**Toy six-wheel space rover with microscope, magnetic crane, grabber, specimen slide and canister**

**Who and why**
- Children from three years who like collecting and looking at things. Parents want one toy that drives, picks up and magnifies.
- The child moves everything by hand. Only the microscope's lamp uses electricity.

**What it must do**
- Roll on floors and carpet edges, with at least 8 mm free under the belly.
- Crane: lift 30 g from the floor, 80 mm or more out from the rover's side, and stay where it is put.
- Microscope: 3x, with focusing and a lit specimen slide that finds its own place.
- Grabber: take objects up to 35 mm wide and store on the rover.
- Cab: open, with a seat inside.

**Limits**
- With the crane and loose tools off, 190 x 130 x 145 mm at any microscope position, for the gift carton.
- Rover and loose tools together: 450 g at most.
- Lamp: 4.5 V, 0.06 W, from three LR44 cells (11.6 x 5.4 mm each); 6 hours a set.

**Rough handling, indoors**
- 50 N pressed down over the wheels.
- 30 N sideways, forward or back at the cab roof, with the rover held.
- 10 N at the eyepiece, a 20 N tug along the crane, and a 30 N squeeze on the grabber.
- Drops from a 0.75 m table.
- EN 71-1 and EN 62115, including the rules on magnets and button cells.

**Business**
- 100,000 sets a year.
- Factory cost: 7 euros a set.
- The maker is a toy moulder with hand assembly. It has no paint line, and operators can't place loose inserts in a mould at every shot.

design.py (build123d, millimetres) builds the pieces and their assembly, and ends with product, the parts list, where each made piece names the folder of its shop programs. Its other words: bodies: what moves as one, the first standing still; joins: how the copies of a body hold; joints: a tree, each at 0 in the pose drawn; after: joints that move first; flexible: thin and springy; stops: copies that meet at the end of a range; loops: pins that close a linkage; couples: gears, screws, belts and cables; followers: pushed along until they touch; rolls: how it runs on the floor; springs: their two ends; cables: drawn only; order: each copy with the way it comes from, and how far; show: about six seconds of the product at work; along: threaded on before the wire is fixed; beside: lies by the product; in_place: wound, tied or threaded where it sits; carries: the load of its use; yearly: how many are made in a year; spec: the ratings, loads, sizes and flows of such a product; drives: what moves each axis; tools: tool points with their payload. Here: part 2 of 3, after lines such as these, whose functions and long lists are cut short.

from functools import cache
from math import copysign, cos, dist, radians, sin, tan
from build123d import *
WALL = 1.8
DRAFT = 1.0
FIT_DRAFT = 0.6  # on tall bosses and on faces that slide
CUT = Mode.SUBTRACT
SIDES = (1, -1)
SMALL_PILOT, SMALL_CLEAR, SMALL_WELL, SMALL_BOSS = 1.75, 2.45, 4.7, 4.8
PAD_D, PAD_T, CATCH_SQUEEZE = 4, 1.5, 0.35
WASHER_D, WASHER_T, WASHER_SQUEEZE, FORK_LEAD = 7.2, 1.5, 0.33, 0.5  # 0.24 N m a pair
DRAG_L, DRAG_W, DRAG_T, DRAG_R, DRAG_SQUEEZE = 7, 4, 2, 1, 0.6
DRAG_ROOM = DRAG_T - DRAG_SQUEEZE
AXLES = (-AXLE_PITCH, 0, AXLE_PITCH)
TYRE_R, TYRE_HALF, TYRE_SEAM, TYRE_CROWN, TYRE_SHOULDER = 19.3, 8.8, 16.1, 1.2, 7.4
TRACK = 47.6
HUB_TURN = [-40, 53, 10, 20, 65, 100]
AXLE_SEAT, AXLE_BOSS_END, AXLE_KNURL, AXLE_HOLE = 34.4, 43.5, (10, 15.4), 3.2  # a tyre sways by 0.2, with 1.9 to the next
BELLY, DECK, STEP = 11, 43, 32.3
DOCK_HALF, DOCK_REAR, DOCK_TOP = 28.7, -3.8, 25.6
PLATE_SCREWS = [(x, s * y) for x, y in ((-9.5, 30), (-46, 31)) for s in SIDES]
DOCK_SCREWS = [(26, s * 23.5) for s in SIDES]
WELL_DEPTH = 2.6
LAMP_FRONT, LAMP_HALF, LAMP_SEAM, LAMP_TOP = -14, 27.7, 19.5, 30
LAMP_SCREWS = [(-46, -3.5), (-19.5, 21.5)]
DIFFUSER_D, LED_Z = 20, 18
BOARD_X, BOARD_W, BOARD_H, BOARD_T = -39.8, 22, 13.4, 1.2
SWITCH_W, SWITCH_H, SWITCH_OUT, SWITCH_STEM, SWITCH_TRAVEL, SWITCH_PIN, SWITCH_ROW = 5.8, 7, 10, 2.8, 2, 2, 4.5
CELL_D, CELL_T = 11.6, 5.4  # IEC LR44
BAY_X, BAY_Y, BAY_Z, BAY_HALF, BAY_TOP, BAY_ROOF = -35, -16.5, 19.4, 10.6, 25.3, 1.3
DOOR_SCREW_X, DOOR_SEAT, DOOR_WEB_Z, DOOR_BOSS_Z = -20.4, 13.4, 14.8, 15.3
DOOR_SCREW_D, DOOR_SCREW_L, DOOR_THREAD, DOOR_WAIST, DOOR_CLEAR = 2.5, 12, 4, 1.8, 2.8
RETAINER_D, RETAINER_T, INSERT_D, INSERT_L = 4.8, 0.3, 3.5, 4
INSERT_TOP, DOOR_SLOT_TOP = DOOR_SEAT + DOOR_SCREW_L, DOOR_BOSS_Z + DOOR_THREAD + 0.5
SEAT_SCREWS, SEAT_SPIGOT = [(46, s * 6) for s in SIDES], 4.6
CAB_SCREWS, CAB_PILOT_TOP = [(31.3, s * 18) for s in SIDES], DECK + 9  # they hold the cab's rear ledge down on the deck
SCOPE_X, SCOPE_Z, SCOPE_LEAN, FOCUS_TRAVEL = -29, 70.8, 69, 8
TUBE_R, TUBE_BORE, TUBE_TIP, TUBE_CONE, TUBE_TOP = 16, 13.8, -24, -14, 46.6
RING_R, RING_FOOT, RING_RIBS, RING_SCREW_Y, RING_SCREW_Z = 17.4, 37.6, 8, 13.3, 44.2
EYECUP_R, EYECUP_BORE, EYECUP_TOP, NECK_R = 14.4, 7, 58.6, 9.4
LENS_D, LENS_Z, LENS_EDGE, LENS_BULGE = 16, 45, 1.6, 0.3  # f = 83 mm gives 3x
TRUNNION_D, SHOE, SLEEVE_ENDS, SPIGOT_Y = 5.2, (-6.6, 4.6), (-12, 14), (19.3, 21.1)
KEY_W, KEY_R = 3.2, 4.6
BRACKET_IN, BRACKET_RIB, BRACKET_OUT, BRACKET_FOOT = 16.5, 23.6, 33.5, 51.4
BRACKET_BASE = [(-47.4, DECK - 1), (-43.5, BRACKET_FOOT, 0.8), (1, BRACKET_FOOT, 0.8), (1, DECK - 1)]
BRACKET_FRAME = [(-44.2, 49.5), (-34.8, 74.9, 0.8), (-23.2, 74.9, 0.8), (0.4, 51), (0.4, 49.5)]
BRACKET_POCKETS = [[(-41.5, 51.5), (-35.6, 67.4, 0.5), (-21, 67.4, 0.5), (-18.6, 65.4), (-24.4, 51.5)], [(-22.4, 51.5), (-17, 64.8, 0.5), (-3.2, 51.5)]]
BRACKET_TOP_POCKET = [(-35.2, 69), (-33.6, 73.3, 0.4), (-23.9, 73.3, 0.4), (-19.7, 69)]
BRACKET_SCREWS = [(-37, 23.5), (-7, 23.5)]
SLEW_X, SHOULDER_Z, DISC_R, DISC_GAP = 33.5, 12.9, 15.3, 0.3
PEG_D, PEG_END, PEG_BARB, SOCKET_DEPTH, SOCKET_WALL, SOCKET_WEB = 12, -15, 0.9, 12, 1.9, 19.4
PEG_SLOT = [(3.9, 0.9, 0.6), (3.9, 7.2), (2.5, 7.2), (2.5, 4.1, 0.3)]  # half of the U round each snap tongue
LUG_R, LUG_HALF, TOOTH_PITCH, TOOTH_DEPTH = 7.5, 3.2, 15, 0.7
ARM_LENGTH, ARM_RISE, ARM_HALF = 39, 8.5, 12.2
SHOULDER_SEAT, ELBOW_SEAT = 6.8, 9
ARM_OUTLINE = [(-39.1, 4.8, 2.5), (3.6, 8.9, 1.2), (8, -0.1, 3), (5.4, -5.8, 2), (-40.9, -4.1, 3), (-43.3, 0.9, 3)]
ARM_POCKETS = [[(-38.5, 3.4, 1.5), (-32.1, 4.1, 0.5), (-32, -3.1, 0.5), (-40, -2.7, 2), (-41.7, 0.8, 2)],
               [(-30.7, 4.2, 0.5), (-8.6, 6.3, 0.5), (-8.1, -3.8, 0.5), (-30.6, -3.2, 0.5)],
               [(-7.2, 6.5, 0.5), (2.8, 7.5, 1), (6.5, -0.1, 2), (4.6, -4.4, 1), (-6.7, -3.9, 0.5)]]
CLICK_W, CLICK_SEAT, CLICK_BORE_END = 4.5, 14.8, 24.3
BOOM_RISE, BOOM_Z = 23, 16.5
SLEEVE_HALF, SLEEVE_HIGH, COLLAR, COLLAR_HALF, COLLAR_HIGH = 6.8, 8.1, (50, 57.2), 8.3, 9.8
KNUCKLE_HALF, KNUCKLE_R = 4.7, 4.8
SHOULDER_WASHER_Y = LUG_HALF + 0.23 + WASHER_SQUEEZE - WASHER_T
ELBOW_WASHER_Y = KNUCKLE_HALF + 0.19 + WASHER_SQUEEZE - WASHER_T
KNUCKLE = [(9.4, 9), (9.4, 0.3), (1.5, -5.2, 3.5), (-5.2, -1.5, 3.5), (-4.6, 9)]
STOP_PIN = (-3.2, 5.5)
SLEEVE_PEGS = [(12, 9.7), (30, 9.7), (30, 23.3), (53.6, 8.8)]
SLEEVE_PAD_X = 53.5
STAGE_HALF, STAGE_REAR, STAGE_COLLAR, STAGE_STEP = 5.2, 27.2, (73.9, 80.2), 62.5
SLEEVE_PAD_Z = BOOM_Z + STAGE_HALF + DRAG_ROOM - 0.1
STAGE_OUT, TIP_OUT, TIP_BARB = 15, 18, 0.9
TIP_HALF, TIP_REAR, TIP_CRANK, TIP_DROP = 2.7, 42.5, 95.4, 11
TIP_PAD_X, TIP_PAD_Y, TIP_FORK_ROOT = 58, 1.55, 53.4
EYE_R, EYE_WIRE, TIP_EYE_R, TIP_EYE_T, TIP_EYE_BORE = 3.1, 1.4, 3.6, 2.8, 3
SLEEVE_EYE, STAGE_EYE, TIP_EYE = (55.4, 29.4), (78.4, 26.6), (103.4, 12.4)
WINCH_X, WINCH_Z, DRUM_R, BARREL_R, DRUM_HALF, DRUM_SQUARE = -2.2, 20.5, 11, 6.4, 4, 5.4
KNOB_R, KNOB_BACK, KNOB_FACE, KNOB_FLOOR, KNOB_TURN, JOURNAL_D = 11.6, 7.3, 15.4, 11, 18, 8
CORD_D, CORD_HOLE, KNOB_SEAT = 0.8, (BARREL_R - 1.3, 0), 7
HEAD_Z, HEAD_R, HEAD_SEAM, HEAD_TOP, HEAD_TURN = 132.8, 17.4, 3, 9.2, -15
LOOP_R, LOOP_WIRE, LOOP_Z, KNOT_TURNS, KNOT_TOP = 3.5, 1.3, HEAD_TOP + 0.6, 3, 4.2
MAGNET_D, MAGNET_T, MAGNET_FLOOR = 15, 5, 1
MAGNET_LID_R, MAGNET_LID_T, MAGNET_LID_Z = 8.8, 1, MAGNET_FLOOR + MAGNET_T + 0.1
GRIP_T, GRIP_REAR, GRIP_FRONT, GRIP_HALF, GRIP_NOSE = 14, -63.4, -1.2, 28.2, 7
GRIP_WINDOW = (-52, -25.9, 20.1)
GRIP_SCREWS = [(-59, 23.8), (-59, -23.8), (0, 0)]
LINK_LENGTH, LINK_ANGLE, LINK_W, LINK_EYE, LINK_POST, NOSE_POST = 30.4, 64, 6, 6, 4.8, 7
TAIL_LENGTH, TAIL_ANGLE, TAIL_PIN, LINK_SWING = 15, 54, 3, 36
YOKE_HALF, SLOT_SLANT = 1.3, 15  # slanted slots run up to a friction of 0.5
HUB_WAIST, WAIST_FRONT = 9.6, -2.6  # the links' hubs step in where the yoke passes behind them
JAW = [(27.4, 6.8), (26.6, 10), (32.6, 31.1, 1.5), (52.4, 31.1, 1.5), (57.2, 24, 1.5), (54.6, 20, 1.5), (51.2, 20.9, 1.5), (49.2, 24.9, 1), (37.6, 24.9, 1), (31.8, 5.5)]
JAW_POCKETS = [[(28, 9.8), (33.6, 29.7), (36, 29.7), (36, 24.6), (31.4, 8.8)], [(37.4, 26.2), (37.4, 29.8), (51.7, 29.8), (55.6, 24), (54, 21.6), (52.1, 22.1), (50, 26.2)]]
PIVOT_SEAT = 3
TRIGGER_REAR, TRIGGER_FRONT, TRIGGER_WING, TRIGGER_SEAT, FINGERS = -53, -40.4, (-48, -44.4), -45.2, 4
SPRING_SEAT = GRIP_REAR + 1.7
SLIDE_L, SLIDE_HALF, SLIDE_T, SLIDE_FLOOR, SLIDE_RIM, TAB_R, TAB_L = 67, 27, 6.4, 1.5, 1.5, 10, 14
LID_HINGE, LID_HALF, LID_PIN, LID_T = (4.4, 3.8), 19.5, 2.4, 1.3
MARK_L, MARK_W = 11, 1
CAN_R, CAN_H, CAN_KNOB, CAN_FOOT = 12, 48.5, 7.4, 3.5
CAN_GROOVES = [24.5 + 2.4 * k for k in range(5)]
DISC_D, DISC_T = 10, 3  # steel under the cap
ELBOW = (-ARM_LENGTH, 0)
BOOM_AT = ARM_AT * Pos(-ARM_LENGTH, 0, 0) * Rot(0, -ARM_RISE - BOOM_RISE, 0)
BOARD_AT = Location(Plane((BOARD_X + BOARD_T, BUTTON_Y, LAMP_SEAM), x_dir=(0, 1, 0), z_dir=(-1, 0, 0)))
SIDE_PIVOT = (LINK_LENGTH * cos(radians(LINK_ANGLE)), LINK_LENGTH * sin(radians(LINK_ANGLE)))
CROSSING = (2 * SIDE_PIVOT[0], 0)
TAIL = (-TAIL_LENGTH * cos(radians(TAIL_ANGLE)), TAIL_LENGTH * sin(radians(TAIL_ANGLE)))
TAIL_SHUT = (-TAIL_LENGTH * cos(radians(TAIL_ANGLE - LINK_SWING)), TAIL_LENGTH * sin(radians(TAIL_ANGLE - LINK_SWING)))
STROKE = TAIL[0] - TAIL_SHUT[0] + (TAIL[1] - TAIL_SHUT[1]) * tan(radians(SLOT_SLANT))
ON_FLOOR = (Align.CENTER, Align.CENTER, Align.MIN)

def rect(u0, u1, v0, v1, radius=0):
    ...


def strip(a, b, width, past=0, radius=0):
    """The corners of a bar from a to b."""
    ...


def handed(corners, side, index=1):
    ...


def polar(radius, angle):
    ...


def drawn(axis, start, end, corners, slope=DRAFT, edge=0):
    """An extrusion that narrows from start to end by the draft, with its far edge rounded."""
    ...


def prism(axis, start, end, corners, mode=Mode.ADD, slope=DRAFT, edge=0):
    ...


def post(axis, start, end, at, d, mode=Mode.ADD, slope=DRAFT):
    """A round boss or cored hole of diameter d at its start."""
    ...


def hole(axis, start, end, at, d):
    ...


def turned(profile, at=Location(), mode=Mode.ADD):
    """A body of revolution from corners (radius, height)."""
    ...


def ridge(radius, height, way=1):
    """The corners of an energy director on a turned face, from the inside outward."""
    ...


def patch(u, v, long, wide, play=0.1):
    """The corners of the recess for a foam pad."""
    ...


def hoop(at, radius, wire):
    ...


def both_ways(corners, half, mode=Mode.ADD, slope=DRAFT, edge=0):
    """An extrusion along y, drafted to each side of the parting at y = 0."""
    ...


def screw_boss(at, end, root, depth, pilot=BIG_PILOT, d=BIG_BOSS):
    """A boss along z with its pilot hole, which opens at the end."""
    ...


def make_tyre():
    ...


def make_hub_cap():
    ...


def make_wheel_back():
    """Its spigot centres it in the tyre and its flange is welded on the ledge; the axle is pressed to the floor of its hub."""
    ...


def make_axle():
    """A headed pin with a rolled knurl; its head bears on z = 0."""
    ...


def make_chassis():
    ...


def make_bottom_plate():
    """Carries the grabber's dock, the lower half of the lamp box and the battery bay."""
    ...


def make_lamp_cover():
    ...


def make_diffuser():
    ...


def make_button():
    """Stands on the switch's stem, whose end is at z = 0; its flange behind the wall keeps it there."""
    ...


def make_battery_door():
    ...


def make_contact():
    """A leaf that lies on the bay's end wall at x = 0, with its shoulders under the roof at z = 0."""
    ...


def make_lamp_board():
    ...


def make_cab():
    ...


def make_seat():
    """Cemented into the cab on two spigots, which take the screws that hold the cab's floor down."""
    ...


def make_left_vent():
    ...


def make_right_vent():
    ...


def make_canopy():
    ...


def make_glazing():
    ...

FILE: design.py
# Microscope


@cache
def make_left_bracket():
    pivot = (SCOPE_X, SCOPE_Z)
    with BuildPart() as bracket:
        prism("y", BRACKET_IN, BRACKET_OUT, BRACKET_BASE, edge=0.6)
        prism("y", BRACKET_IN, BRACKET_RIB, BRACKET_FRAME, edge=0.4)
        for pocket in BRACKET_POCKETS:
            prism("y", BRACKET_IN + 1.7, BRACKET_RIB + 1, pocket, CUT, -DRAFT)
        post("y", BRACKET_IN + 1, BRACKET_RIB - 0.05, (SCOPE_X, SCOPE_Z - 1.3), 10)
        with BuildPart(mode=CUT):
            prism("y", BRACKET_RIB, BRACKET_RIB - 1.2, BRACKET_TOP_POCKET)
            post("y", BRACKET_RIB, BRACKET_RIB - 1.2, (SCOPE_X, SCOPE_Z - 1.3), 6.6)
        prism("y", 0, 40, rect(-60, 10, 30, DECK), CUT, 0)
        prism("z", DECK, BRACKET_FOOT - WALL, rect(-42.4, -1, BRACKET_IN + 1.7, BRACKET_OUT - 1.7, 1), CUT)
        for at in BRACKET_SCREWS:
            screw_boss(at, DECK, BRACKET_FOOT - 1, 7)
        # the trunnion's socket; its key swings in the sector, which ends the tilt both ways
        hole("y", BRACKET_IN, SPIGOT_Y[1] + 0.2, pivot, TRUNNION_D + 0.3)
        post("y", BRACKET_IN, BRACKET_IN + 1, pivot, TRUNNION_D + 1.2, CUT, 35)  # leads the rubber ring in
        with BuildPart(mode=CUT):
            for angle in (-90, SCOPE_LEAN / 2 - 90, SCOPE_LEAN - 90):
                tip = [p + q for p, q in zip(pivot, polar(KEY_R + 1, angle))]
                prism("y", BRACKET_IN, SPIGOT_Y[0] + 0.1, strip(pivot, tip, KEY_W), slope=0)
            post("y", BRACKET_IN, BRACKET_RIB, pivot, 2 * KEY_R + 0.4, Mode.INTERSECT, 0)
    return bracket.part


def make_right_bracket():
    with BuildPart() as bracket:
        add(mirror(make_left_bracket(), Plane.XZ, mode=Mode.PRIVATE))
    return bracket.part


def keep_half(side):
    """Keeps the half of a microscope piece that lies to that side along x."""
    split(bisect_by=Plane.YZ, keep=Keep.TOP if side > 0 else Keep.BOTTOM)


TUBE_SLOT = rect(-TRUNNION_D / 2 - 0.1, TRUNNION_D / 2 + 0.1, SHOE[0], SHOE[1] + FOCUS_TRAVEL, TRUNNION_D / 2)
TUBE_BORE_LINE = [(7.4, TUBE_TIP), (TUBE_BORE, TUBE_CONE + 0.8), (TUBE_BORE, RING_FOOT + 0.2), (EYECUP_BORE, RING_FOOT + 1.8), (EYECUP_BORE, LENS_Z - 0.15), (LENS_D / 2 + 0.1, LENS_Z), (LENS_D / 2 + 0.1, TUBE_TOP)]


def make_tube_half():
    """Two of these, face to face, make the tube: one edge has a tongue and the other a rebate."""
    with BuildPart() as tube:
        turned(TUBE_BORE_LINE + [(NECK_R, TUBE_TOP - 0.15), (NECK_R, RING_FOOT + 3.4), (TUBE_R - 0.1, RING_FOOT + 2.8), (TUBE_R - 0.1, RING_FOOT + 1.7), (TUBE_R - 0.9, RING_FOOT + 1.5),
                                 (TUBE_R - 0.9, RING_FOOT), (TUBE_R, RING_FOOT - 0.2), (TUBE_R, TUBE_CONE, 3), (9.6, TUBE_TIP + 0.25, 0.8)])
        keep_half(1)
        prism("x", 0.5, -1, rect(TUBE_BORE + 0.05, TUBE_BORE + 1, 13, RING_FOOT - 2), slope=0)
        prism("x", 0, 1.1, rect(-TUBE_BORE + 0.5, -TUBE_BORE - 1.05, 12.9, RING_FOOT - 1.9), CUT, 0)
        prism("y", -20, 20, TUBE_SLOT, CUT, 0)
        hole("x", TUBE_R - 2, TUBE_R, (0, RING_FOOT + 2.2), 2.4)  # keys the ring
    return tube.part


RING_BORE_LINE = [(TUBE_R - 0.8, RING_FOOT + 0.15), (TUBE_R - 0.8, RING_FOOT + 1.35), (TUBE_R, RING_FOOT + 1.55), (TUBE_R, TUBE_TOP - 0.6), (11.2, TUBE_TOP + 1.5), (NECK_R + 0.1, TUBE_TOP + 1.7), (NECK_R + 0.1, TUBE_TOP + 3.8)]


def ring_half(side):
    with BuildPart() as ring:
        turned(RING_BORE_LINE + [(RING_R, TUBE_TOP + 1, 1.5), (RING_R, RING_FOOT + 0.4, 0.5)])
        for k in range(RING_RIBS):
            with BuildPart():
                turned([(0, RING_FOOT + 2), (1.7, RING_FOOT + 2.4, 1), (1.7, TUBE_TOP - 0.4, 1), (0, TUBE_TOP)], Pos(*polar(RING_R - 0.7, 360 * k / RING_RIBS)))
                post("z", 30, 60, (0, 0), 2 * TUBE_R + 1, CUT, 0)
        keep_half(side)
        with BuildPart():
            for s in SIDES:
                post("x", 0, side * 14, (s * RING_SCREW_Y, RING_SCREW_Z), SMALL_BOSS if side > 0 else SMALL_BOSS + 1.5, slope=-FIT_DRAFT)
            post("z", RING_FOOT + 2, TUBE_TOP + 1, (0, 0), 2 * RING_R - 0.8, Mode.INTERSECT, 0)
        if side > 0:
            post("x", TUBE_R + 0.5, TUBE_R - 1.6, (0, RING_FOOT + 2.2), 2.2, slope=0)
        for s in SIDES:
            at = (s * RING_SCREW_Y, RING_SCREW_Z)
            if side > 0:
                hole("x", 0, 7.5, at, SMALL_PILOT)
            else:
                hole("x", 0, -3, at, SMALL_CLEAR)
                post("x", -2.5, -20, at, SMALL_WELL - 0.3, CUT, -FIT_DRAFT)
    return ring.part


def make_ring_top():
    return ring_half(1)


def make_ring_bottom():
    return ring_half(-1)


def make_eyecup():
    with BuildPart() as cup:
        turned([(EYECUP_BORE + 0.1, TUBE_TOP), (10.9, TUBE_TOP), (10.9, TUBE_TOP + 1.4), (NECK_R - 0.1, TUBE_TOP + 1.6), (NECK_R - 0.1, EYECUP_TOP - 5.8, 1.5), (EYECUP_R, EYECUP_TOP - 3, 0.8),
                (EYECUP_R - 0.1, EYECUP_TOP, 0.6), (EYECUP_R - 1.4, EYECUP_TOP, 0.6), (10.2, EYECUP_TOP - 2.6, 8), (EYECUP_BORE, EYECUP_TOP - 3.8)])
    return cup.part


def make_trunnion_sleeve():
    """Tilts in the brackets; the tube slides on it, and it keeps the light out of the slots."""
    r, shoe, (low, high) = TUBE_BORE - 0.15, TRUNNION_D / 2, SLEEVE_ENDS
    with BuildPart() as sleeve:
        turned([(r - 2.3, low), (r - 0.4, low), (r, low + 0.6), (r, high - 0.6), (r - 0.4, high), (r - 2.03, high)])
        for s in SIDES:
            prism("y", s * (r - 1), s * (BRACKET_IN - 0.1), rect(-shoe, shoe, *SHOE, shoe - 0.01), slope=0)
            post("y", s * (r - 1), s * SPIGOT_Y[0], (0, 0), TRUNNION_D, slope=0)
            with BuildPart():
                prism("y", s * r, s * (SPIGOT_Y[0] - 0.1), rect(-KEY_W / 2, KEY_W / 2, -KEY_R - 1, 0), slope=0)
                post("y", s * r, s * SPIGOT_Y[0], (0, 0), 2 * KEY_R, Mode.INTERSECT, 0)
            post("y", s * SPIGOT_Y[0], s * SPIGOT_Y[1], (0, 0), 3.15, slope=0)
            prism("x", s * (TUBE_BORE - DRAG_ROOM), s * (r + 1), patch(0, 0, DRAG_W, DRAG_L), CUT, 0)
    return sleeve.part


# Crane


def turntable_cores():
    """The slots that free the peg's two tongues from its I-section."""
    return [drawn("z", PEG_END - 1, 2.6, handed(PEG_SLOT + handed(PEG_SLOT[::-1], -1, 0), s), FIT_DRAFT) for s in SIDES]


def make_turntable():
    """Its stiff peg takes the crane's moment in the socket, and the square barbs carry only the foam's 7 N; a pinch on them, from inside the cab, frees the crane."""
    r, foot = PEG_D / 2, -SOCKET_DEPTH - 0.05
    with BuildPart() as table:
        turned([(0, 0.2), (DISC_R, 0.2, 1.1), (DISC_R, 3, 1.1), (12.2, 3.4), (12, 4.4, 0.5), (0, 4.4)])
        both_ways(rect(-20, 20, DISC_GAP, 4.35), 20, Mode.INTERSECT, FIT_DRAFT)
        turned([(0, 1), (r + 0.13, 1), (r, foot), (r - 0.1, PEG_END + 1.5), (r - 0.8, PEG_END), (0, PEG_END)])
        with BuildPart():
            turned([(0, foot), (r + PEG_BARB, foot), (r + PEG_BARB, foot - 0.6), (r - 0.4, PEG_END), (0, PEG_END)])
            prism("x", -3.2, 3.2, rect(-10, 10, -20, 0), Mode.INTERSECT, 0)
        teeth = []
        for k in range(-2, 14):
            groove = 180 - ARM_RISE - k * TOOTH_PITCH
            teeth += [polar(LUG_R, groove + 0.4 * TOOTH_PITCH), polar(LUG_R - TOOTH_DEPTH, groove), polar(LUG_R, groove - 0.4 * TOOTH_PITCH)]
        lug = [(-5.2, 4)] + [(x, z + SHOULDER_Z) for x, z in teeth] + [(5.2, 4)]
        prism("y", -LUG_HALF + 0.2, LUG_HALF - 0.2, lug, slope=0)
        for s in SIDES:
            post("y", s * (LUG_HALF - 0.3), s * LUG_HALF, (0, SHOULDER_Z), 11)
            hole("y", s * LUG_HALF, s * SHOULDER_WASHER_Y, (0, SHOULDER_Z), WASHER_D + 0.3)
        hole("y", -5, 5, (0, SHOULDER_Z), SMALL_CLEAR)
        add(turntable_cores(), mode=CUT)
    return table.part


def in_arm(corners):
    """Corners given in the boom's frame, as they lie in the arm's."""
    c, s = polar(1, ARM_RISE + BOOM_RISE)
    return [(ELBOW[0] + u * c - v * s, ELBOW[1] + u * s + v * c) for u, v, *_ in corners]


def fork_mouth(x0, x1, half):
    """Between x0 and x1, the bevel on the inner edges of a fork's cheeks, which leads the washers in."""
    with BuildPart() as mouth:
        prism("y", -half - FORK_LEAD, half + FORK_LEAD, rect(x0, x1, -12, 12), slope=0)
        for s in SIDES:
            prism("y", s * (half + FORK_LEAD), s * (half - 0.1), ARM_OUTLINE, CUT, 60)
    return mouth.part


@cache
def arm_cores():
    """The shoulder fork with the click pin's bore, the elbow fork, and the channel underneath."""
    with BuildPart() as shoulder:
        prism("x", -LUG_R - 0.8, 24, rect(-LUG_HALF - 0.15, LUG_HALF + 0.15, -12, 12), slope=-0.55)
        bore = CLICK_W / 2 + 0.1
        prism("x", -CLICK_BORE_END, -LUG_R, rect(-bore, bore, -bore, bore), slope=-0.55)
        add(fork_mouth(3.8, 24, LUG_HALF + 0.3))
    (x0, z0), (x1, z1) = in_arm(KNUCKLE[1:3])
    with BuildPart() as elbow:
        prism("y", -8, 8, [(x0, 10), (x0, z0), (x1, z1), (x1 - 1, -10), (-56, -10), (-56, 10)], slope=0)
        prism("x", ELBOW[0] + 9.5, -56, rect(-KNUCKLE_HALF - 0.1, KNUCKLE_HALF + 0.1, -12, 12), Mode.INTERSECT, -0.55)
        add(fork_mouth(-56, ELBOW[0] + 2.5, KNUCKLE_HALF + 0.2))
    with BuildPart() as channel:
        prism("z", -20, 4, rect(-29.8, -25.6, -KNUCKLE_HALF - 0.3, KNUCKLE_HALF + 0.3, 1), slope=FIT_DRAFT)
        prism("z", -20, -3.9, rect(-28, -10, -KNUCKLE_HALF - 0.3, KNUCKLE_HALF + 0.3, 1), slope=FIT_DRAFT)
    return shoulder.part, elbow.part, channel.part


def make_arm():
    with BuildPart() as arm:
        both_ways(ARM_OUTLINE, ARM_HALF, edge=0.5)
        for s in SIDES:
            for pocket in ARM_POCKETS:
                prism("y", s * ARM_HALF, s * (KNUCKLE_HALF + 1.7), pocket, CUT)
            post("y", s * 6, s * (ARM_HALF - 0.2), ELBOW, 6.8)
        post("y", -6, -SHOULDER_SEAT - 2, (0, 0), 7.4)
        post("y", 6, ARM_HALF - 0.2, (0, 0), SMALL_BOSS + 0.4)  # both screws' points stay 2 mm deep in their holes
        add(list(arm_cores()), mode=CUT)
        for at, seat in ((ELBOW, ELBOW_SEAT), ((0, 0), SHOULDER_SEAT)):
            post("y", -ARM_HALF, -seat, at, SMALL_WELL, CUT)
            post("y", -seat, 0, at, SMALL_CLEAR + 0.05, CUT, FIT_DRAFT)
            post("y", ARM_HALF, 0, at, SMALL_PILOT + 0.08, CUT, 0.55)
    return arm.part


def make_click_pin():
    """Lies along x from the shoulder's axis; its chisel nose drops between the lug's teeth."""
    nose, half = LUG_R - TOOTH_DEPTH + 0.02, CLICK_W / 2
    with BuildPart() as pin:
        both_ways([(nose, 0, 0.3), (nose + 2.2, half), (CLICK_SEAT, half), (CLICK_SEAT, -half), (nose + 2.2, -half)], half, slope=0)
        post("x", CLICK_SEAT, CLICK_SEAT + 2.2, (0, 0), 2.8, slope=5)
    return pin.part


def boom_bar(x0, x1, high, radius=0):
    return rect(x0, x1, BOOM_Z - high, BOOM_Z + high, radius)


def eye_at(x, z):
    return Location((x, 0, z), (0, 90, 0))


@cache
def sleeve_body(side):
    with BuildPart() as body:
        prism("y", 0, side * SLEEVE_HALF, [(-4.8, BOOM_Z - SLEEVE_HIGH, 0.6), (COLLAR[0] + 1, BOOM_Z - SLEEVE_HIGH), (COLLAR[0] + 1, BOOM_Z + SLEEVE_HIGH), (-7, BOOM_Z + SLEEVE_HIGH), (-7, 14)], edge=0.5)
        post("y", 0, side * SLEEVE_HALF, (WINCH_X, WINCH_Z), 15)
        prism("y", 0, side * COLLAR_HALF, boom_bar(*COLLAR, COLLAR_HIGH, 0.7), edge=0.5)
        prism("y", 0, side * KNUCKLE_HALF, KNUCKLE, slope=FIT_DRAFT)
        post("y", 0, side * KNUCKLE_HALF, (0, 0), 2 * KNUCKLE_R, slope=FIT_DRAFT)
        post("y", side * 3, side * 6.4, STOP_PIN, 2.6)
    return body.part


def sleeve_half(side):
    room = STAGE_HALF + 0.2
    with BuildPart() as sleeve:
        add(sleeve_body(side))
        hoop(eye_at(*SLEEVE_EYE), EYE_R, EYE_WIRE)
        split(bisect_by=Plane.XZ, keep=Keep.BOTTOM if side > 0 else Keep.TOP)
        prism("y", 0, side * room, boom_bar(10.3, 60, room), CUT, FIT_DRAFT)
        post("y", 0, side * (DRUM_HALF + 0.3), (WINCH_X, WINCH_Z), 2 * DRUM_R + 0.8, CUT)
        hole("y", 0, side * 8, (WINCH_X, WINCH_Z), JOURNAL_D + 0.3)
        prism("y", 0, side * 3.1, [(7.8, 7.4, 0.5), (7.8, 1.2, 0.5), (4.8, -0.8, 0.4), (4.8, 4.8, 3), (-3, 4.8, 0.5), (-3, 7.4, 0.5)], CUT)  # cored
        hole("y", side * KNUCKLE_HALF, side * ELBOW_WASHER_Y, (0, 0), WASHER_D + 0.3)
        hole("y", 0, side * 8, (0, 0), SMALL_CLEAR)
        prism("y", side * (room + 0.3), side * (STAGE_HALF - 0.8), boom_bar(STAGE_REAR + 2.5 + STAGE_OUT, COLLAR[0], 1.4), slope=0)  # key that stops the second stage
        prism("y", 0, side * (DRAG_L / 2 + 0.1), rect(SLEEVE_PAD_X - DRAG_W / 2 - 0.1, SLEEVE_PAD_X + DRAG_W / 2 + 0.1, BOOM_Z, SLEEVE_PAD_Z), CUT, FIT_DRAFT)
        for at in SLEEVE_PEGS:
            if side > 0:
                hole("y", 0, 2.2, at, 1.3)
            else:
                post("y", -0.5, 1.8, at, 1.2, slope=0)
    return sleeve.part


def make_left_sleeve():
    return sleeve_half(1)


def make_right_sleeve():
    return sleeve_half(-1)


def make_second_stage():
    bore = TIP_HALF + 0.15
    with BuildPart() as stage:
        both_ways(boom_bar(STAGE_REAR, STAGE_COLLAR[0] + 1, STAGE_HALF), STAGE_HALF, slope=FIT_DRAFT, edge=0.4)
        for s in SIDES:
            prism("y", s * STAGE_HALF, s * (STAGE_HALF - 1), boom_bar(STAGE_REAR + 2.5, STAGE_COLLAR[0] + 0.5, 1.6), CUT, 0)
        both_ways(boom_bar(*STAGE_COLLAR, 6.8, 0.7), 6.4, edge=0.5)
        hoop(eye_at(*STAGE_EYE), EYE_R - 0.1, EYE_WIRE)
        prism("x", STAGE_STEP, STAGE_COLLAR[1] + 1, rect(-bore, bore, BOOM_Z - bore, BOOM_Z + bore), CUT, -0.55)
        prism("x", STAGE_COLLAR[1], STAGE_COLLAR[1] - 1.2, rect(-bore - 0.8, bore + 0.8, BOOM_Z - bore - 0.8, BOOM_Z + bore + 0.8), CUT, 35)  # leads the tip's barbs and pad in
        prism("x", STAGE_STEP, STAGE_REAR - 1, rect(-bore, bore, BOOM_Z - bore - TIP_BARB, BOOM_Z + bore + TIP_BARB), CUT, -0.55)  # room for the tip's barbs
    return stage.part

def make_tip():
    top, under, barb, front = BOOM_Z + TIP_HALF, BOOM_Z - TIP_HALF, STAGE_STEP - TIP_OUT, TIP_CRANK + 2 * TIP_HALF
    fork = [(barb, TIP_HALF), (barb, TIP_HALF + TIP_BARB), (barb - 0.6, TIP_HALF + TIP_BARB), (TIP_REAR, TIP_HALF - 0.2), (TIP_REAR, 1.4), (TIP_FORK_ROOT, 1.3, 1.2)]
    crank = [(TIP_CRANK, under, 1.5), (TIP_CRANK, BOOM_Z - TIP_DROP, 2.4), (front, BOOM_Z - TIP_DROP, 2.4), (front, top, 4.5)]
    flute = [(TIP_PAD_X + DRAG_L / 2 + 1.4, BOOM_Z - 1.2), (TIP_CRANK + 1.5, BOOM_Z - 1.2, 2), (TIP_CRANK + 1.5, BOOM_Z - TIP_DROP + 1.5, 1.1), (front - 1.5, BOOM_Z - TIP_DROP + 1.5, 1.1), (front - 1.5, BOOM_Z + 1.2, 3.2), (TIP_PAD_X + DRAG_L / 2 + 1.4, BOOM_Z + 1.2)]
    with BuildPart() as tip:
        both_ways([(x, BOOM_Z + z, *r) for x, z, *r in fork + handed(fork[::-1], -1)] + crank, TIP_HALF, slope=0)
        for s in SIDES:
            prism("y", s * TIP_HALF, s * (TIP_HALF - 1.3), flute, CUT, 0)
        # the cord's eye is a lug that grows from the whole width of the crank
        (x, z), half, bore = TIP_EYE, TIP_EYE_T / 2, TIP_EYE_BORE / 2
        with BuildPart():
            prism("z", z - half, z + half, [(front - 1.3, -TIP_EYE_R, 1), (x + TIP_EYE_R, -TIP_EYE_R, TIP_EYE_R - 0.1), (x + TIP_EYE_R, TIP_EYE_R, TIP_EYE_R - 0.1), (front - 1.3, TIP_EYE_R, 1)], slope=0)
            fillet(edges().filter_by(Plane.XY), 0.7)
        mouth = [(0, half + 0.1), (bore + 0.6, half + 0.1), (bore + 0.05, half - 0.6, 0.8)]
        turned(mouth + [(bore, 0)] + handed(mouth[::-1], -1), Pos(x, 0, z), CUT)
        prism("y", TIP_HALF, TIP_PAD_Y, rect(TIP_PAD_X - DRAG_L / 2 - 0.1, TIP_PAD_X + DRAG_L / 2 + 0.1, under - 1, top + 1), CUT, 0)
    return tip.part


def square(size):
    return rect(-size / 2, size / 2, -size / 2, size / 2, 0.6)


def make_drum():
    with BuildPart() as drum:
        half = [(BARREL_R, DRUM_HALF - 2), (DRUM_R, DRUM_HALF - 1.6, 0.4), (DRUM_R, DRUM_HALF, 0.3), (DRUM_R - 1.2, DRUM_HALF), (DRUM_R - 1.4, DRUM_HALF - 0.5), (BARREL_R, DRUM_HALF - 0.5), (BARREL_R - 0.2, DRUM_HALF), (0, DRUM_HALF)]
        turned(half + handed(half[::-1], -1))
        with PolarLocations(0, 6):
            add([drawn("z", s * (DRUM_HALF - 0.8), s * DRUM_HALF, rect(BARREL_R - 0.5, DRUM_R - 1, -0.5, 0.5), 0) for s in SIDES])
        for s in SIDES:
            prism("z", 0, s * DRUM_HALF, square(DRUM_SQUARE + 0.1), CUT, -DRAFT)
        hole("x", -BARREL_R, BARREL_R, CORD_HOLE, 1.1)  # the cord is tied through the barrel, from outside the sleeve
    return drum.part


def hexagon(radius, corner):
    return [(*polar(radius, 60 * k), corner) for k in range(6)]


def knob(near):
    """Along z from the boom's middle: a square for the drum, a journal, and the hexagon."""
    with BuildPart() as part:
        prism("z", KNOB_BACK, KNOB_FACE, hexagon(KNOB_R, 1.3), edge=0.4)
        prism("z", KNOB_FACE, KNOB_FLOOR, hexagon(KNOB_R - 1.7, 0.5), CUT)
        prism("z", KNOB_BACK, KNOB_FLOOR - 1.5, hexagon(KNOB_R - 1.7, 0.5), CUT)
        post("z", KNOB_FLOOR - 1, SLEEVE_HALF + 1.33, (0, 0), JOURNAL_D + 4)
        post("z", KNOB_FLOOR - 1, DRUM_HALF + 0.1, (0, 0), JOURNAL_D + 0.1, slope=FIT_DRAFT)
        prism("z", DRUM_HALF + 0.1, 0, square(DRUM_SQUARE + 0.1))
        if near:
            hole("z", KNOB_FLOOR, KNOB_SEAT, (0, 0), SMALL_WELL + 0.5)
        post("z", 0, KNOB_FLOOR - 1.3, (0, 0), (SMALL_CLEAR if near else SMALL_PILOT) + 0.08, CUT, 0.55)
    return part.part


def make_right_knob():
    return knob(True)


def make_left_knob():
    return knob(False)


def make_magnet_cover():
    room = MAGNET_LID_R + 1.3
    with BuildPart() as cover:
        turned([(0, HEAD_TOP), (11.3, HEAD_TOP - 0.1, 0.6), (11.5, 6.9), (HEAD_R - 0.1, 6.4, 1.2), (HEAD_R, HEAD_SEAM, 0.4), (HEAD_R - 1.7, HEAD_SEAM), (HEAD_R - 1.8, 4.9),
                (room + 0.1, 5.1), (room - 0.1, HEAD_TOP - 1.6), (0, HEAD_TOP - 1.6)])
        prism("z", HEAD_TOP + 1, HEAD_TOP - 2, rect(-2.4, 2.4, -LOOP_R, LOOP_R), CUT, 0)
        with BuildPart():
            hoop(eye_at(0, LOOP_Z), LOOP_R, LOOP_WIRE)
            split(bisect_by=Plane.XY.offset(LOOP_Z), keep=Keep.TOP)
            for s in SIDES:
                post("z", LOOP_Z, HEAD_TOP - 1.6, (0, s * LOOP_R), 2 * LOOP_WIRE, slope=0)
    return cover.part


def make_magnet_base():
    """The magnet is glued into its cup, the lid is welded over it, and the cover is welded on the rim."""
    seat, lip, top = MAGNET_D / 2 + 0.1, MAGNET_LID_R + 0.05, MAGNET_LID_Z + MAGNET_LID_T - 0.1
    with BuildPart() as base:
        turned([(0, 0), (HEAD_R - 0.9, 0, 1), (HEAD_R - 0.7, HEAD_SEAM), *ridge(HEAD_R - 1.2, HEAD_SEAM)[::-1], (HEAD_R - 1.75, HEAD_SEAM), (HEAD_R - 1.85, HEAD_SEAM + 1.2), (HEAD_R - 2.8, HEAD_SEAM + 1.2), (HEAD_R - 2.9, 1.5),
                (lip + 1, 1.5), (lip + 0.9, top), (lip + 0.05, top), (lip, MAGNET_LID_Z), (seat + 0.1, MAGNET_LID_Z), (seat, MAGNET_FLOOR), (0, MAGNET_FLOOR)])
    return base.part


def make_magnet_lid():
    """Seals the magnet off from the opening under the loop."""
    with BuildPart() as lid:
        turned([(0, 0), *ridge(MAGNET_LID_R - 0.55, 0, -1), (MAGNET_LID_R, 0), (MAGNET_LID_R - 0.03, MAGNET_LID_T), (0, MAGNET_LID_T)])
    return lid.part


# Grabber


@cache
def grip_body(top):
    """The outside of one half of the handle, from the seam at its middle."""
    seam, face = GRIP_T / 2, GRIP_T * top
    nose = [(GRIP_FRONT, GRIP_NOSE + 0.4, 2.5), (GRIP_NOSE, GRIP_NOSE - 1.2, 5.6)]
    half = [(GRIP_REAR, GRIP_HALF, 4), (GRIP_FRONT, GRIP_HALF, 14)] + nose
    rear, front, window = GRIP_WINDOW
    with BuildPart() as body:
        prism("z", seam, face, half + handed(half[::-1], -1))
        prism("z", seam, face, rect(rear, front, -window, window, 4), CUT, -DRAFT)
        fillet(body.faces().sort_by(Axis.Z)[-top].edges(), 1.4)
    return body.part


def grip_half(top):
    seam, floor = GRIP_T / 2, GRIP_T - WALL if top else WALL
    way = 1 if top else -1
    rear, front, window = GRIP_WINDOW
    meet = 2 + WALL
    with BuildPart() as grip:
        add(grip_body(top))
        with BuildPart(mode=CUT):
            prism("z", seam, floor, [(GRIP_REAR + 1.7, 1.7 - GRIP_HALF, 2.3), (GRIP_FRONT - 1.7, 1.7 - GRIP_HALF, 12.3), (GRIP_FRONT - 1.7, GRIP_HALF - 1.7, 12.3), (GRIP_REAR + 1.7, GRIP_HALF - 1.7, 2.3)])
            prism("z", seam, floor, rect(rear - 1.6, front + 1.6, -window - 1.6, window + 1.6, 5.6), CUT, -DRAFT)
        prism("z", seam, floor, rect(GRIP_FRONT - 3, 12, -9.4, 9.4), CUT)
        prism("z", seam, floor, rect(rear - 3, rear + 5, -window + 0.15, window - 0.15), CUT)
        prism("z", seam, seam + way * 1.7, rect(rear - 4, TRIGGER_WING[1], -window - 3, window + 3), CUT, 0)
        # a pad that stops the trigger, with a cup for the spring
        prism("z", floor + way * 0.3, seam, rect(GRIP_REAR + 1.2, TRIGGER_REAR - STROKE + 0.02, -5, 5), slope=FIT_DRAFT)
        hole("x", SPRING_SEAT, TRIGGER_REAR, (0, seam), 5.6)
        for x, y in GRIP_SCREWS[:2] * top:
            prism("z", floor + 0.3, seam, rect(GRIP_REAR + 1.2, x + 2.5, y - copysign(2.5, y), copysign(GRIP_HALF - 1.2, y), 1), slope=FIT_DRAFT)
        for at in GRIP_SCREWS:
            if top:
                screw_boss(at, meet, floor + 0.5, GRIP_T - meet - 1.4, SMALL_PILOT, SMALL_BOSS if at[0] else NOSE_POST - 0.1)
            else:
                post("z", 1.5, meet, at, NOSE_POST - 0.4 * bool(at[0]), slope=0)
                hole("z", 0, 2, at, SMALL_WELL)
                hole("z", 0, meet, at, SMALL_CLEAR)
        if not top:
            turned([(3.5, -0.1), (3.9, 0.5), (5.5, -0.1)], mode=CUT)  # the rim round the nose's screw
        for s in SIDES:  # tongue and rebate along the sides
            if top:
                prism("z", floor + 0.5, seam - 1.2, rect(-53, -18, s * (GRIP_HALF - 2.1), s * (GRIP_HALF - 0.95)), slope=FIT_DRAFT)
            else:
                prism("z", seam, seam - 1.3, rect(-53.2, -17.8, s * (GRIP_HALF - 2.2), s * (GRIP_HALF - 1)), CUT, 0)
    return grip.part


def make_handle_top():
    return grip_half(1)


def make_handle_bottom():
    return grip_half(0)


def make_trigger():
    mid, high = GRIP_T / 2, GRIP_T / 2 - WALL - 0.2
    half, rail = GRIP_WINDOW[2] - 0.5, GRIP_WINDOW[2] + 2
    pitch = 2 * half / FINGERS
    with BuildPart() as trigger:
        with BuildPart():
            for k in range(FINGERS):  # one hollow for each finger, rounded over the bar's height
                y = -half + k * pitch
                with BuildSketch(Plane.XY.offset(mid)):
                    with BuildLine():
                        ThreePointArc((TRIGGER_FRONT, y), (TRIGGER_FRONT - 1, y + pitch / 2), (TRIGGER_FRONT, y + pitch))
                        Polyline((TRIGGER_FRONT, y + pitch), (TRIGGER_FRONT - high, y + pitch), (TRIGGER_FRONT - high, y), (TRIGGER_FRONT, y))
                    make_face()
                revolve(axis=Axis((TRIGGER_FRONT - high, 0, mid), (0, 1, 0)))
            prism("y", -half, half, rect(TRIGGER_REAR, TRIGGER_FRONT - high, mid - high, mid + high), slope=0)
            left = drawn("z", mid, GRIP_T, rect(TRIGGER_REAR, 0, -half, half))
            add(left.fuse(left.mirror(Plane.XY.offset(mid))), mode=Mode.INTERSECT)
        prism("x", TRIGGER_SEAT, TRIGGER_REAR - 1, rect(1.6 - half, half - 1.6, mid - 2.8, mid + 2.8), CUT, -DRAFT)
        turned([(0, -0.5), (2.2, -0.5), (2.2, 0.8), (2, 1.2), (1.93, 4.6), (1.5, 5.2), (0, 5.2)], Location((TRIGGER_SEAT, 0, mid), (0, -90, 0)))  # the spring's end coil grips its foot, and its shank guides the next coils
        # the yoke runs round the window to the links' pins
        yoke = [(-16.6, rail + 2.2), (-12, rail + 2.2), (-5.2, 20), (-3.3, 14.5)]
        prism("z", mid - YOKE_HALF, mid + YOKE_HALF, yoke + handed(yoke[::-1], -1), slope=0)
        hole("z", 0, GRIP_T, (0, 0), HUB_WAIST + 0.4)
        slot = strip(TAIL, (TAIL_SHUT[0] + STROKE, TAIL_SHUT[1]), TAIL_PIN + 0.2, TAIL_PIN / 2 + 0.3, TAIL_PIN / 2)
        for s in SIDES:
            prism("z", mid - 1.5, mid + 1.5, rect(*TRIGGER_WING, s * (half - 1), s * (rail + 1)), slope=0)
            for way in SIDES:
                prism("z", mid, mid + way * high, rect(TRIGGER_WING[0], -13, s * rail, s * (rail + 2.2)))
            prism("z", 0, GRIP_T, handed(slot, s), CUT, 0)
    return trigger.part


def layer(upper):
    """From the underside to the top of the scissor's upper or lower layer."""
    return (GRIP_T / 2 + 0.1, GRIP_T) if upper else (0, GRIP_T / 2 - 0.1)


def pivot(at, upper):
    """An upper eye has a post; a lower eye turns on it, over the screw's flange."""
    low, high = layer(upper)
    if upper:
        post("z", low, high - 1.6, at, 2 * LINK_EYE - 2.8, CUT)
        screw_boss(at, PIVOT_SEAT, high - 1, high - PIVOT_SEAT - 1.4, SMALL_PILOT, LINK_POST)
    else:
        post("z", low, PIVOT_SEAT + 0.2, at, 7.6, CUT)
        hole("z", low, high, at, LINK_POST + 0.27)


def eye(at, upper):
    low, high = layer(upper)
    turned([(0, low), (LINK_EYE, low), (LINK_EYE - 0.12, high, 0.8), (0, high)], Pos(*at))


def between(a, b, length):
    return tuple(p + (q - p) * length / dist(a, b) for p, q in zip(a, b))


def tail_outline(pin):
    return strip((0, 0), pin, 5, 2.5, 2.3)


def yoke_room():
    """The layer behind the nose's pivot in which the yoke runs."""
    return drawn("z", GRIP_T / 2 - YOKE_HALF - 0.2, GRIP_T / 2 + YOKE_HALF + 0.2, rect(-NOSE_POST, WAIST_FRONT, -NOSE_POST, NOSE_POST), 0)


def link(upper):
    s = -1 if upper else 1
    low, high = layer(upper)
    root = (low, GRIP_T - WALL - 0.2) if upper else (WALL + 0.2, high)
    tail = (GRIP_T / 2 + YOKE_HALF + 0.2, root[1]) if upper else (root[0], GRIP_T / 2 - YOKE_HALF - 0.2)
    end, pin = (SIDE_PIVOT[0], s * SIDE_PIVOT[1]), (TAIL[0], -s * TAIL[1])
    with BuildPart() as part:
        prism("z", low, high, strip(between((0, 0), end, GRIP_NOSE + 1.8), end, LINK_W), edge=0.6)
        prism("z", *root, strip((0, 0), between((0, 0), end, 11), LINK_W - 0.4))
        post("z", *root, (0, 0), NOSE_POST + 4.2)
        add(yoke_room(), mode=CUT)
        post("z", *root, (0, 0), HUB_WAIST, slope=0)
        prism("z", *tail, tail_outline(pin))
        post("z", tail[not upper], GRIP_T / 2 + s * YOKE_HALF, pin, TAIL_PIN, slope=0)
        eye(end, upper)
        prism("z", low, high - 1.6, strip(between((0, 0), end, 11.5), between(end, (0, 0), LINK_EYE), LINK_W - 2.7), CUT)
        post("z", low, high, (0, 0), NOSE_POST + 0.3, CUT, -FIT_DRAFT)
        pivot(end, upper)
    return part.part


def make_upper_link():
    return link(True)


def make_lower_link():
    return link(False)


def jaw_neck(side):
    """The bar from the crossing to the root of the claw."""
    root = tuple((a + b) / 2 for a, b in zip(JAW[0], JAW[-1]))
    return handed(strip(CROSSING, between(CROSSING, root, 9), LINK_W - 0.4), side)


def jaw(upper):
    s = -1 if upper else 1
    low, high = layer(upper)
    end, claw = (SIDE_PIVOT[0], -s * SIDE_PIVOT[1]), handed(JAW, s)
    with BuildPart() as part:
        prism("z", 0, GRIP_T, claw, slope=FIT_DRAFT, edge=0.6)
        if upper:
            post("z", 0, low, CROSSING, 2 * LINK_EYE + 3, CUT)
        prism("z", low, high, jaw_neck(s))
        prism("z", low, high, strip(CROSSING, end, LINK_W), edge=0.6)
        for at in (CROSSING, end):
            eye(at, upper)
        for pocket in JAW_POCKETS:
            prism("z", 0, GRIP_T - 1.6, handed(pocket, s), CUT, FIT_DRAFT)
        prism("z", low, high - 1.6, strip(between(CROSSING, end, LINK_EYE), between(end, CROSSING, LINK_EYE), LINK_W - 2.7), CUT)
        for at in (CROSSING, end):
            pivot(at, upper)
    return part.part


def make_upper_jaw():
    return jaw(True)


def make_lower_jaw():
    return jaw(False)


# Slide and canister


def make_slide_tray():
    block = 2 * LID_HINGE[0]
    with BuildPart() as tray:
        prism("z", 0, SLIDE_T, rect(0, SLIDE_L, -SLIDE_HALF, SLIDE_HALF, 0.8), slope=FIT_DRAFT, edge=0.4)
        prism("y", -30, 30, [(0.04, -1), (SLIDE_L + 1, -1), (SLIDE_L + 1, SLIDE_T), (0.1, SLIDE_T, 2.5)], Mode.INTERSECT, 0)
        prism("z", 0, 2.6, [(SLIDE_L - 1, -TAB_R), (SLIDE_L + TAB_L, -TAB_R, TAB_R - 0.2), (SLIDE_L + TAB_L, TAB_R, TAB_R - 0.2), (SLIDE_L - 1, TAB_R)], edge=0.6)
        with BuildPart(mode=CUT):
            with Locations((SLIDE_L + 1, 0, 19.3)):
                Sphere(18)  # a fingertip lifts the lid from this hollow
            prism("z", 0, 10, rect(SLIDE_L - 3, SLIDE_L + TAB_L, -6.8, 6.8), Mode.INTERSECT, -DRAFT)
        well = [(LID_HINGE[0] - SLIDE_T + LID_HINGE[1] + 0.05, LID_HALF + 0.15), (block, LID_HALF + 0.15), (block, SLIDE_HALF - SLIDE_RIM), (SLIDE_L - SLIDE_RIM, SLIDE_HALF - SLIDE_RIM)]
        prism("z", SLIDE_FLOOR, SLIDE_T + 1, well + handed(well[::-1], -1), CUT, -DRAFT)
        prism("z", SLIDE_FLOOR, SLIDE_FLOOR - 0.2, rect((SLIDE_L - MARK_L) / 2, (SLIDE_L + MARK_L) / 2, -MARK_W / 2, MARK_W / 2), CUT, 20)
        for s in SIDES:
            prism("z", 0, SLIDE_T - 1.5, rect(SLIDE_RIM, block - SLIDE_RIM, s * (LID_HALF + 1.8), s * (SLIDE_HALF - 1.5)), CUT)
            prism("z", SLIDE_FLOOR - 0.5, SLIDE_T - LID_T, rect(SLIDE_L - 5, SLIDE_L - 1, s * (SLIDE_HALF - 3), s * (SLIDE_HALF - 1)))
            hole("y", s * (LID_HALF - 1), s * SLIDE_HALF, LID_HINGE, LID_PIN + 0.2)
    return tray.part


def make_slide_lid():
    x, z = LID_HINGE
    under, edge = SLIDE_T - LID_T, SLIDE_HALF - SLIDE_RIM - 0.3
    half = [(x, LID_HALF), (2 * x + 0.4, LID_HALF, 0.1), (2 * x + 0.4, edge, 1), (SLIDE_L - SLIDE_RIM - 0.3, edge, 1), (SLIDE_L - SLIDE_RIM - 0.3, 3.4, 0.3), (SLIDE_L, 2.4, 0.8)]
    with BuildPart() as lid:
        prism("z", under, SLIDE_T, half + handed(half[::-1], -1), slope=0)
        prism("z", under + 0.5, under - 1.2, rect(SLIDE_L - 4, SLIDE_L - 2.8, 2 - edge, edge - 2))
        for s in SIDES:
            prism("y", s * (LID_HALF - 1.2), s * LID_HALF, [(x - 1.7, z - 1.7, 1.6), (x + 2, z - 1.7, 1.6), (x + 4, under + 0.3), (x + 0.5, under + 0.9), (x - 1.7, under + 0.4, 1.6)], slope=0)
            turned([(0, 0), (LID_PIN / 2, 0), (LID_PIN / 2, 0.45), (LID_PIN / 2 - 0.4, 0.65), (0, 0.65)], Location((x, s * LID_HALF, z), (-s * 90, 0, 0)))
    return lid.part


def make_canister():
    grooves = [p for z in CAN_GROOVES for p in ((CAN_R, z - 0.9), (CAN_R - 0.5, z, 0.8), (CAN_R, z + 0.9))]
    with BuildPart() as can:
        turned([(CAN_R - 1.5, CAN_FOOT), (CAN_R, CAN_FOOT), *grooves, (CAN_R, CAN_H - 9, 1.5), (CAN_KNOB - 1.2, CAN_H - 4), (CAN_KNOB - 1.2, CAN_H - 3.2), (CAN_KNOB, CAN_H - 2.8, 1), (CAN_KNOB, CAN_H, 1.2), (0, CAN_H),
                (0, CAN_H - 1), (DISC_D / 2 - 0.03, CAN_H - 1), (DISC_D / 2 - 0.01, CAN_H - 1 - DISC_T), (DISC_D / 2 + 0.2, CAN_H - 5), (CAN_R - 1.9, CAN_H - 9.8)])
    return can.part


def make_canister_base():
    """Closes the canister; its three ribs hold the steel disc up under the cap."""
    top = CAN_H - 1 - DISC_T - 0.05
    with BuildPart() as base:
        turned([(0, 0), (CAN_R, 0, CAN_FOOT - 0.2), (CAN_R, CAN_FOOT), *ridge(CAN_R - 0.8, CAN_FOOT)[::-1], (CAN_R - 1.55, CAN_FOOT), (CAN_R - 1.6, CAN_FOOT + 2), (CAN_R - 2.6, CAN_FOOT + 2), (CAN_R - 2.7, 1.5, 1), (0, 1.5)])
        for k in range(3):
            prism("z", 1, top, strip((0, 0), polar(3.8, 120 * k), 1.9, 0.4), slope=0.55)
    return base.part


def make_steel_disc():
    with BuildPart() as disc:
        Cylinder(DISC_D / 2, DISC_T, align=ON_FLOOR)
    return disc.part


# Springs and bought parts

CLICK_SPRING = {"wire": 0.55, "outer": 4.2, "active_coils": 5, "free_length": 12, "fitted_length": CLICK_BORE_END - CLICK_SEAT}
TRIGGER_SPRING = {"wire": 0.5, "outer": 5.2, "active_coils": 7, "free_length": 20, "fitted_length": TRIGGER_SEAT - SPRING_SEAT}


def coil(spring):
    with BuildPart() as part:
        Cylinder(spring["outer"] / 2, spring["fitted_length"], align=ON_FLOOR)
        Cylinder(spring["outer"] / 2 - spring["wire"], spring["fitted_length"], align=ON_FLOOR, mode=CUT)
    return part.part


def make_click_spring():
    return coil(CLICK_SPRING)


def make_trigger_spring():
    return coil(TRIGGER_SPRING)


def make_screw(d, length, flange=0, captive=False):
    """A pan head with a cross recess."""
    head, high = 0.95 * d, 0.83 * d
    rim = [(flange / 2, 0), (flange / 2, 0.6), (head, 0.6)] if flange else [(head, 0)]
    waisted = [(d / 2 - 0.3, -length), (d / 2, 0.3 - length), (d / 2, DOOR_THREAD - length), (DOOR_WAIST / 2, DOOR_THREAD - length), (DOOR_WAIST / 2, 0)]
    shank = waisted if captive else [(0.1 * d, -length), (d / 2, 0.8 * d - length), (d / 2, 0)]
    with BuildPart() as screw:
        turned([(0, -length), *shank, *rim, (head, high, 0.45 * d), (0, high)])
        for axis in "xy":
            prism(axis, -0.12 * d, 0.12 * d, [(-0.55 * d, high), (-0.15 * d, 0.25 * d), (0.15 * d, 0.25 * d), (0.55 * d, high)], CUT, 0)
    return screw.part


def make_insert():
    with BuildPart() as insert:
        turned(rect(DOOR_SCREW_D / 2, INSERT_D / 2, -INSERT_L, 0))
    return insert.part


def make_retainer():
    """Its tabs spring over the screw's thread and close on the waist."""
    with BuildPart() as retainer:
        turned(rect(DOOR_WAIST / 2 + 0.05, RETAINER_D / 2, 0, RETAINER_T))
        with PolarLocations(DOOR_WAIST / 2, 4):
            Box(1.6, 0.3, 1, mode=CUT)
    return retainer.part


def make_o_ring(bore, cord=1.5):
    with BuildPart() as ring:
        Torus((bore + cord) / 2, cord / 2)
    return ring.part


def make_friction_pad():
    with BuildPart() as pad:
        turned([(0, 0), (PAD_D / 2, 0), (PAD_D / 2 - 0.3, -PAD_T), (0, -PAD_T)])
    return pad.part


def make_drag_pad():
    """Self-adhesive on z = 0."""
    with BuildPart() as pad:
        with BuildSketch():
            RectangleRounded(DRAG_L, DRAG_W, DRAG_R)
        extrude(amount=DRAG_T)
    return pad.part


def make_friction_washer():
    with BuildPart() as washer:
        turned(rect(SMALL_CLEAR / 2, WASHER_D / 2, 0, WASHER_T))
    return washer.part


def make_cell():
    with BuildPart() as cell:
        turned([(0, 0), (4.5, 0), (4.5, 0.4), (CELL_D / 2, 0.4, 0.5), (CELL_D / 2, CELL_T, 0.3), (0, CELL_T)])
    return cell.part


def make_led():
    with BuildPart() as led:
        turned([(0, 0), (1.9, 0), (1.9, 1), (1.5, 1), (1.5, 5.16, 1.45), (0, 5.16)])
        for s in SIDES:
            prism("z", 0, -4, rect(-0.25, 0.25, s * 1, s * 1.5), slope=0)
    return led.part


def make_switch_body():
    with BuildPart() as body:
        Box(SWITCH_W, SWITCH_W, SWITCH_H, align=ON_FLOOR)
        prism("z", SWITCH_H, SWITCH_H - 1, rect(*[s * (SWITCH_STEM / 2 + 0.1) for s in SIDES * 2]), CUT, 0)
        prism("z", SWITCH_H - 0.7, SWITCH_H - 1.75 - SWITCH_TRAVEL, rect(*[s * (SWITCH_STEM / 2 + 0.6) for s in SIDES * 2]), CUT, 0)
        with GridLocations(SWITCH_PIN, SWITCH_ROW, 3, 2):
            with Locations((0, 0, -1.25)):
                Box(0.6, 0.3, 4.5)
    return body.part


def make_switch_stem():
    with BuildPart() as stem:
        with Locations((0, 0, SWITCH_H - 1.75)):
            Box(SWITCH_STEM + 1, SWITCH_STEM + 1, 1, align=ON_FLOOR)
            Box(SWITCH_STEM, SWITCH_STEM, SWITCH_OUT - SWITCH_H + 1.75, align=ON_FLOOR)
    return stem.part


def make_lens():
    with BuildPart() as lens:
        with BuildSketch(Plane.XZ):
            with BuildLine():
                TangentArc((0, LENS_EDGE + LENS_BULGE), (EYECUP_BORE, LENS_EDGE), tangent=(1, 0))
                Polyline((EYECUP_BORE, LENS_EDGE), (LENS_D / 2, LENS_EDGE), (LENS_D / 2, 0), (EYECUP_BORE, 0))
                TangentArc((0, -LENS_BULGE), (EYECUP_BORE, 0), tangent=(1, 0))
                Line((0, -LENS_BULGE), (0, LENS_EDGE + LENS_BULGE))
            make_face()
        revolve(axis=Axis.Z)
    return lens.part


def make_magnet():
    with BuildPart() as magnet:
        turned([(0, 0), (MAGNET_D / 2, 0, 0.2), (MAGNET_D / 2, MAGNET_T, 0.2), (0, MAGNET_T)])
    return magnet.part


def make_cord():
    """The turns that lie on the drum."""
    with BuildPart() as cord:
        with Locations(*[(0, 0, 0.78 * (k - 2)) for k in range(5)]):
            Torus(BARREL_R + CORD_D / 2, CORD_D / 2)
    return cord.part


def make_knot():
    """The cord's end, from the middle of the loop's bar: a hitch round it, and turns round the standing part."""
    hitch = LOOP_WIRE + CORD_D / 2
    with BuildPart() as knot:
        hoop(Rot(90, 0, 0), hitch, CORD_D / 2)
        post("z", hitch, KNOT_TOP, (0, 0), CORD_D - 0.1, slope=0)
        for k in range(KNOT_TURNS):
            hoop(Pos(0, 0, hitch + 0.7 * (k + 0.8)), 0.85 * CORD_D, CORD_D / 2)
    return knot.part


def facing(at, way, along=None):
    """A place whose z points that way, with its x along the other."""
    return Location(Plane(at, x_dir=along, z_dir=way))


def spot(place, x=0, y=0, z=0):
    return [round(n, 3) for n in (place * Pos(x, y, z)).position]


def heading(place, x=0, y=0, z=0):
    return [round(n, 5) for n in (place * Pos(x, y, z)).position - place.position]


WHEELS = [(x, s) for s in SIDES[::-1] for x in AXLES]
WHEEL_AT = [Pos(x, s * TRACK, TYRE_R) * Rot(0, -turn, 0) * Rot(-90 * s, 0, 0) for (x, s), turn in zip(WHEELS, HUB_TURN)]
WINCH_AT = BOOM_AT * Pos(WINCH_X, 0, WINCH_Z) * Rot(0, KNOB_TURN, 0)
CORD_EXIT = spot(BOOM_AT, TIP_EYE[0], 0, TIP_EYE[1])
HEAD_AT = Location((CORD_EXIT[0], 0, HEAD_Z), (0, 0, HEAD_TURN))
UP, DOWN, LEFT, RIGHT, AHEAD = (0, 0, 1), (0, 0, -1), (0, 1, 0), (0, -1, 0), (1, 0, 0)

if __name__ == "__main__":
    tyre, hub_cap, wheel_back, axle, tube_half, contact = make_tyre(), make_hub_cap(), make_wheel_back(), make_axle(), make_tube_half(), make_contact()
    body_screw, short_screw, tool_screw, flanged_screw = make_screw(2.6, 10), make_screw(2.6, 8), make_screw(2.2, 8), make_screw(2.2, 8, 6.4)
    pad, cell, tilt_ring, winch_ring = make_friction_pad(), make_cell(), make_o_ring(3), make_o_ring(JOURNAL_D)
    drag_pad, washer = make_drag_pad(), make_friction_washer()
    assembly = Compound(children=[
        make_chassis(),  # Chassis
        make_bottom_plate(),  # Bottom plate
        make_lamp_cover(),  # Lamp cover
        Pos(SCOPE_X, 0, LAMP_TOP - 1.6) * make_diffuser(),  # Diffuser
        BOARD_AT * make_lamp_board(),  # Lamp board
        BOARD_AT * Pos(0, 0, BOARD_T) * make_switch_body(),  # Switch body
        BOARD_AT * Pos(0, 0, BOARD_T) * make_switch_stem(),  # Switch stem
        BOARD_AT * Pos(0, 0, BOARD_T + SWITCH_OUT) * make_button(),  # Button
        Pos(SCOPE_X, 0, LED_Z) * make_led(),  # LED
        *[Pos(BAY_X - s * BAY_HALF, BAY_Y, BAY_TOP) * Rot(0, 0, 90 - 90 * s) * contact for s in SIDES],  # Contact
        *[facing((BAY_X + (k - 1.5) * CELL_T, BAY_Y, BAY_Z), (1, 0, 0)) * cell for k in range(3)],  # Cell
        make_battery_door(),  # Battery door
        Pos(DOOR_SCREW_X, BAY_Y, INSERT_TOP) * make_insert(),  # Insert
        facing((DOOR_SCREW_X, BAY_Y, DOOR_SEAT), DOWN) * make_screw(DOOR_SCREW_D, DOOR_SCREW_L, captive=True),  # Door screw
        Pos(DOOR_SCREW_X, BAY_Y, DOOR_WEB_Z) * make_retainer(),  # Screw retainer
        *[facing((*at, BELLY + WELL_DEPTH), DOWN) * body_screw for at in PLATE_SCREWS + LAMP_SCREWS],  # Body screw
        *[facing((*at, DOCK_TOP + WELL_DEPTH), DOWN) * body_screw for at in DOCK_SCREWS],  # Body screw
        *[facing((*at, STEP - WALL), DOWN) * body_screw for at in SEAT_SCREWS],  # Body screw
        *[facing((*at, DECK - WALL), DOWN) * body_screw for at in CAB_SCREWS],  # Body screw
        *[facing((x, s * y, DECK - WALL), DOWN) * short_screw for s in SIDES for x, y in BRACKET_SCREWS],  # Bracket screw
        *[place * tyre for place in WHEEL_AT],  # Tyre
        *[place * hub_cap for place in WHEEL_AT],  # Hub cap
        *[place * wheel_back for place in WHEEL_AT],  # Wheel back
        *[place * Pos(0, 0, AXLE_SEAT - TRACK) * axle for place in WHEEL_AT],  # Axle
        make_cab(),  # Cab
        make_seat(),  # Seat
        make_left_vent(),  # Left vent
        make_right_vent(),  # Right vent
        make_canopy(),  # Canopy
        make_glazing(),  # Glazing
        make_left_bracket(),  # Left bracket
        make_right_bracket(),  # Right bracket
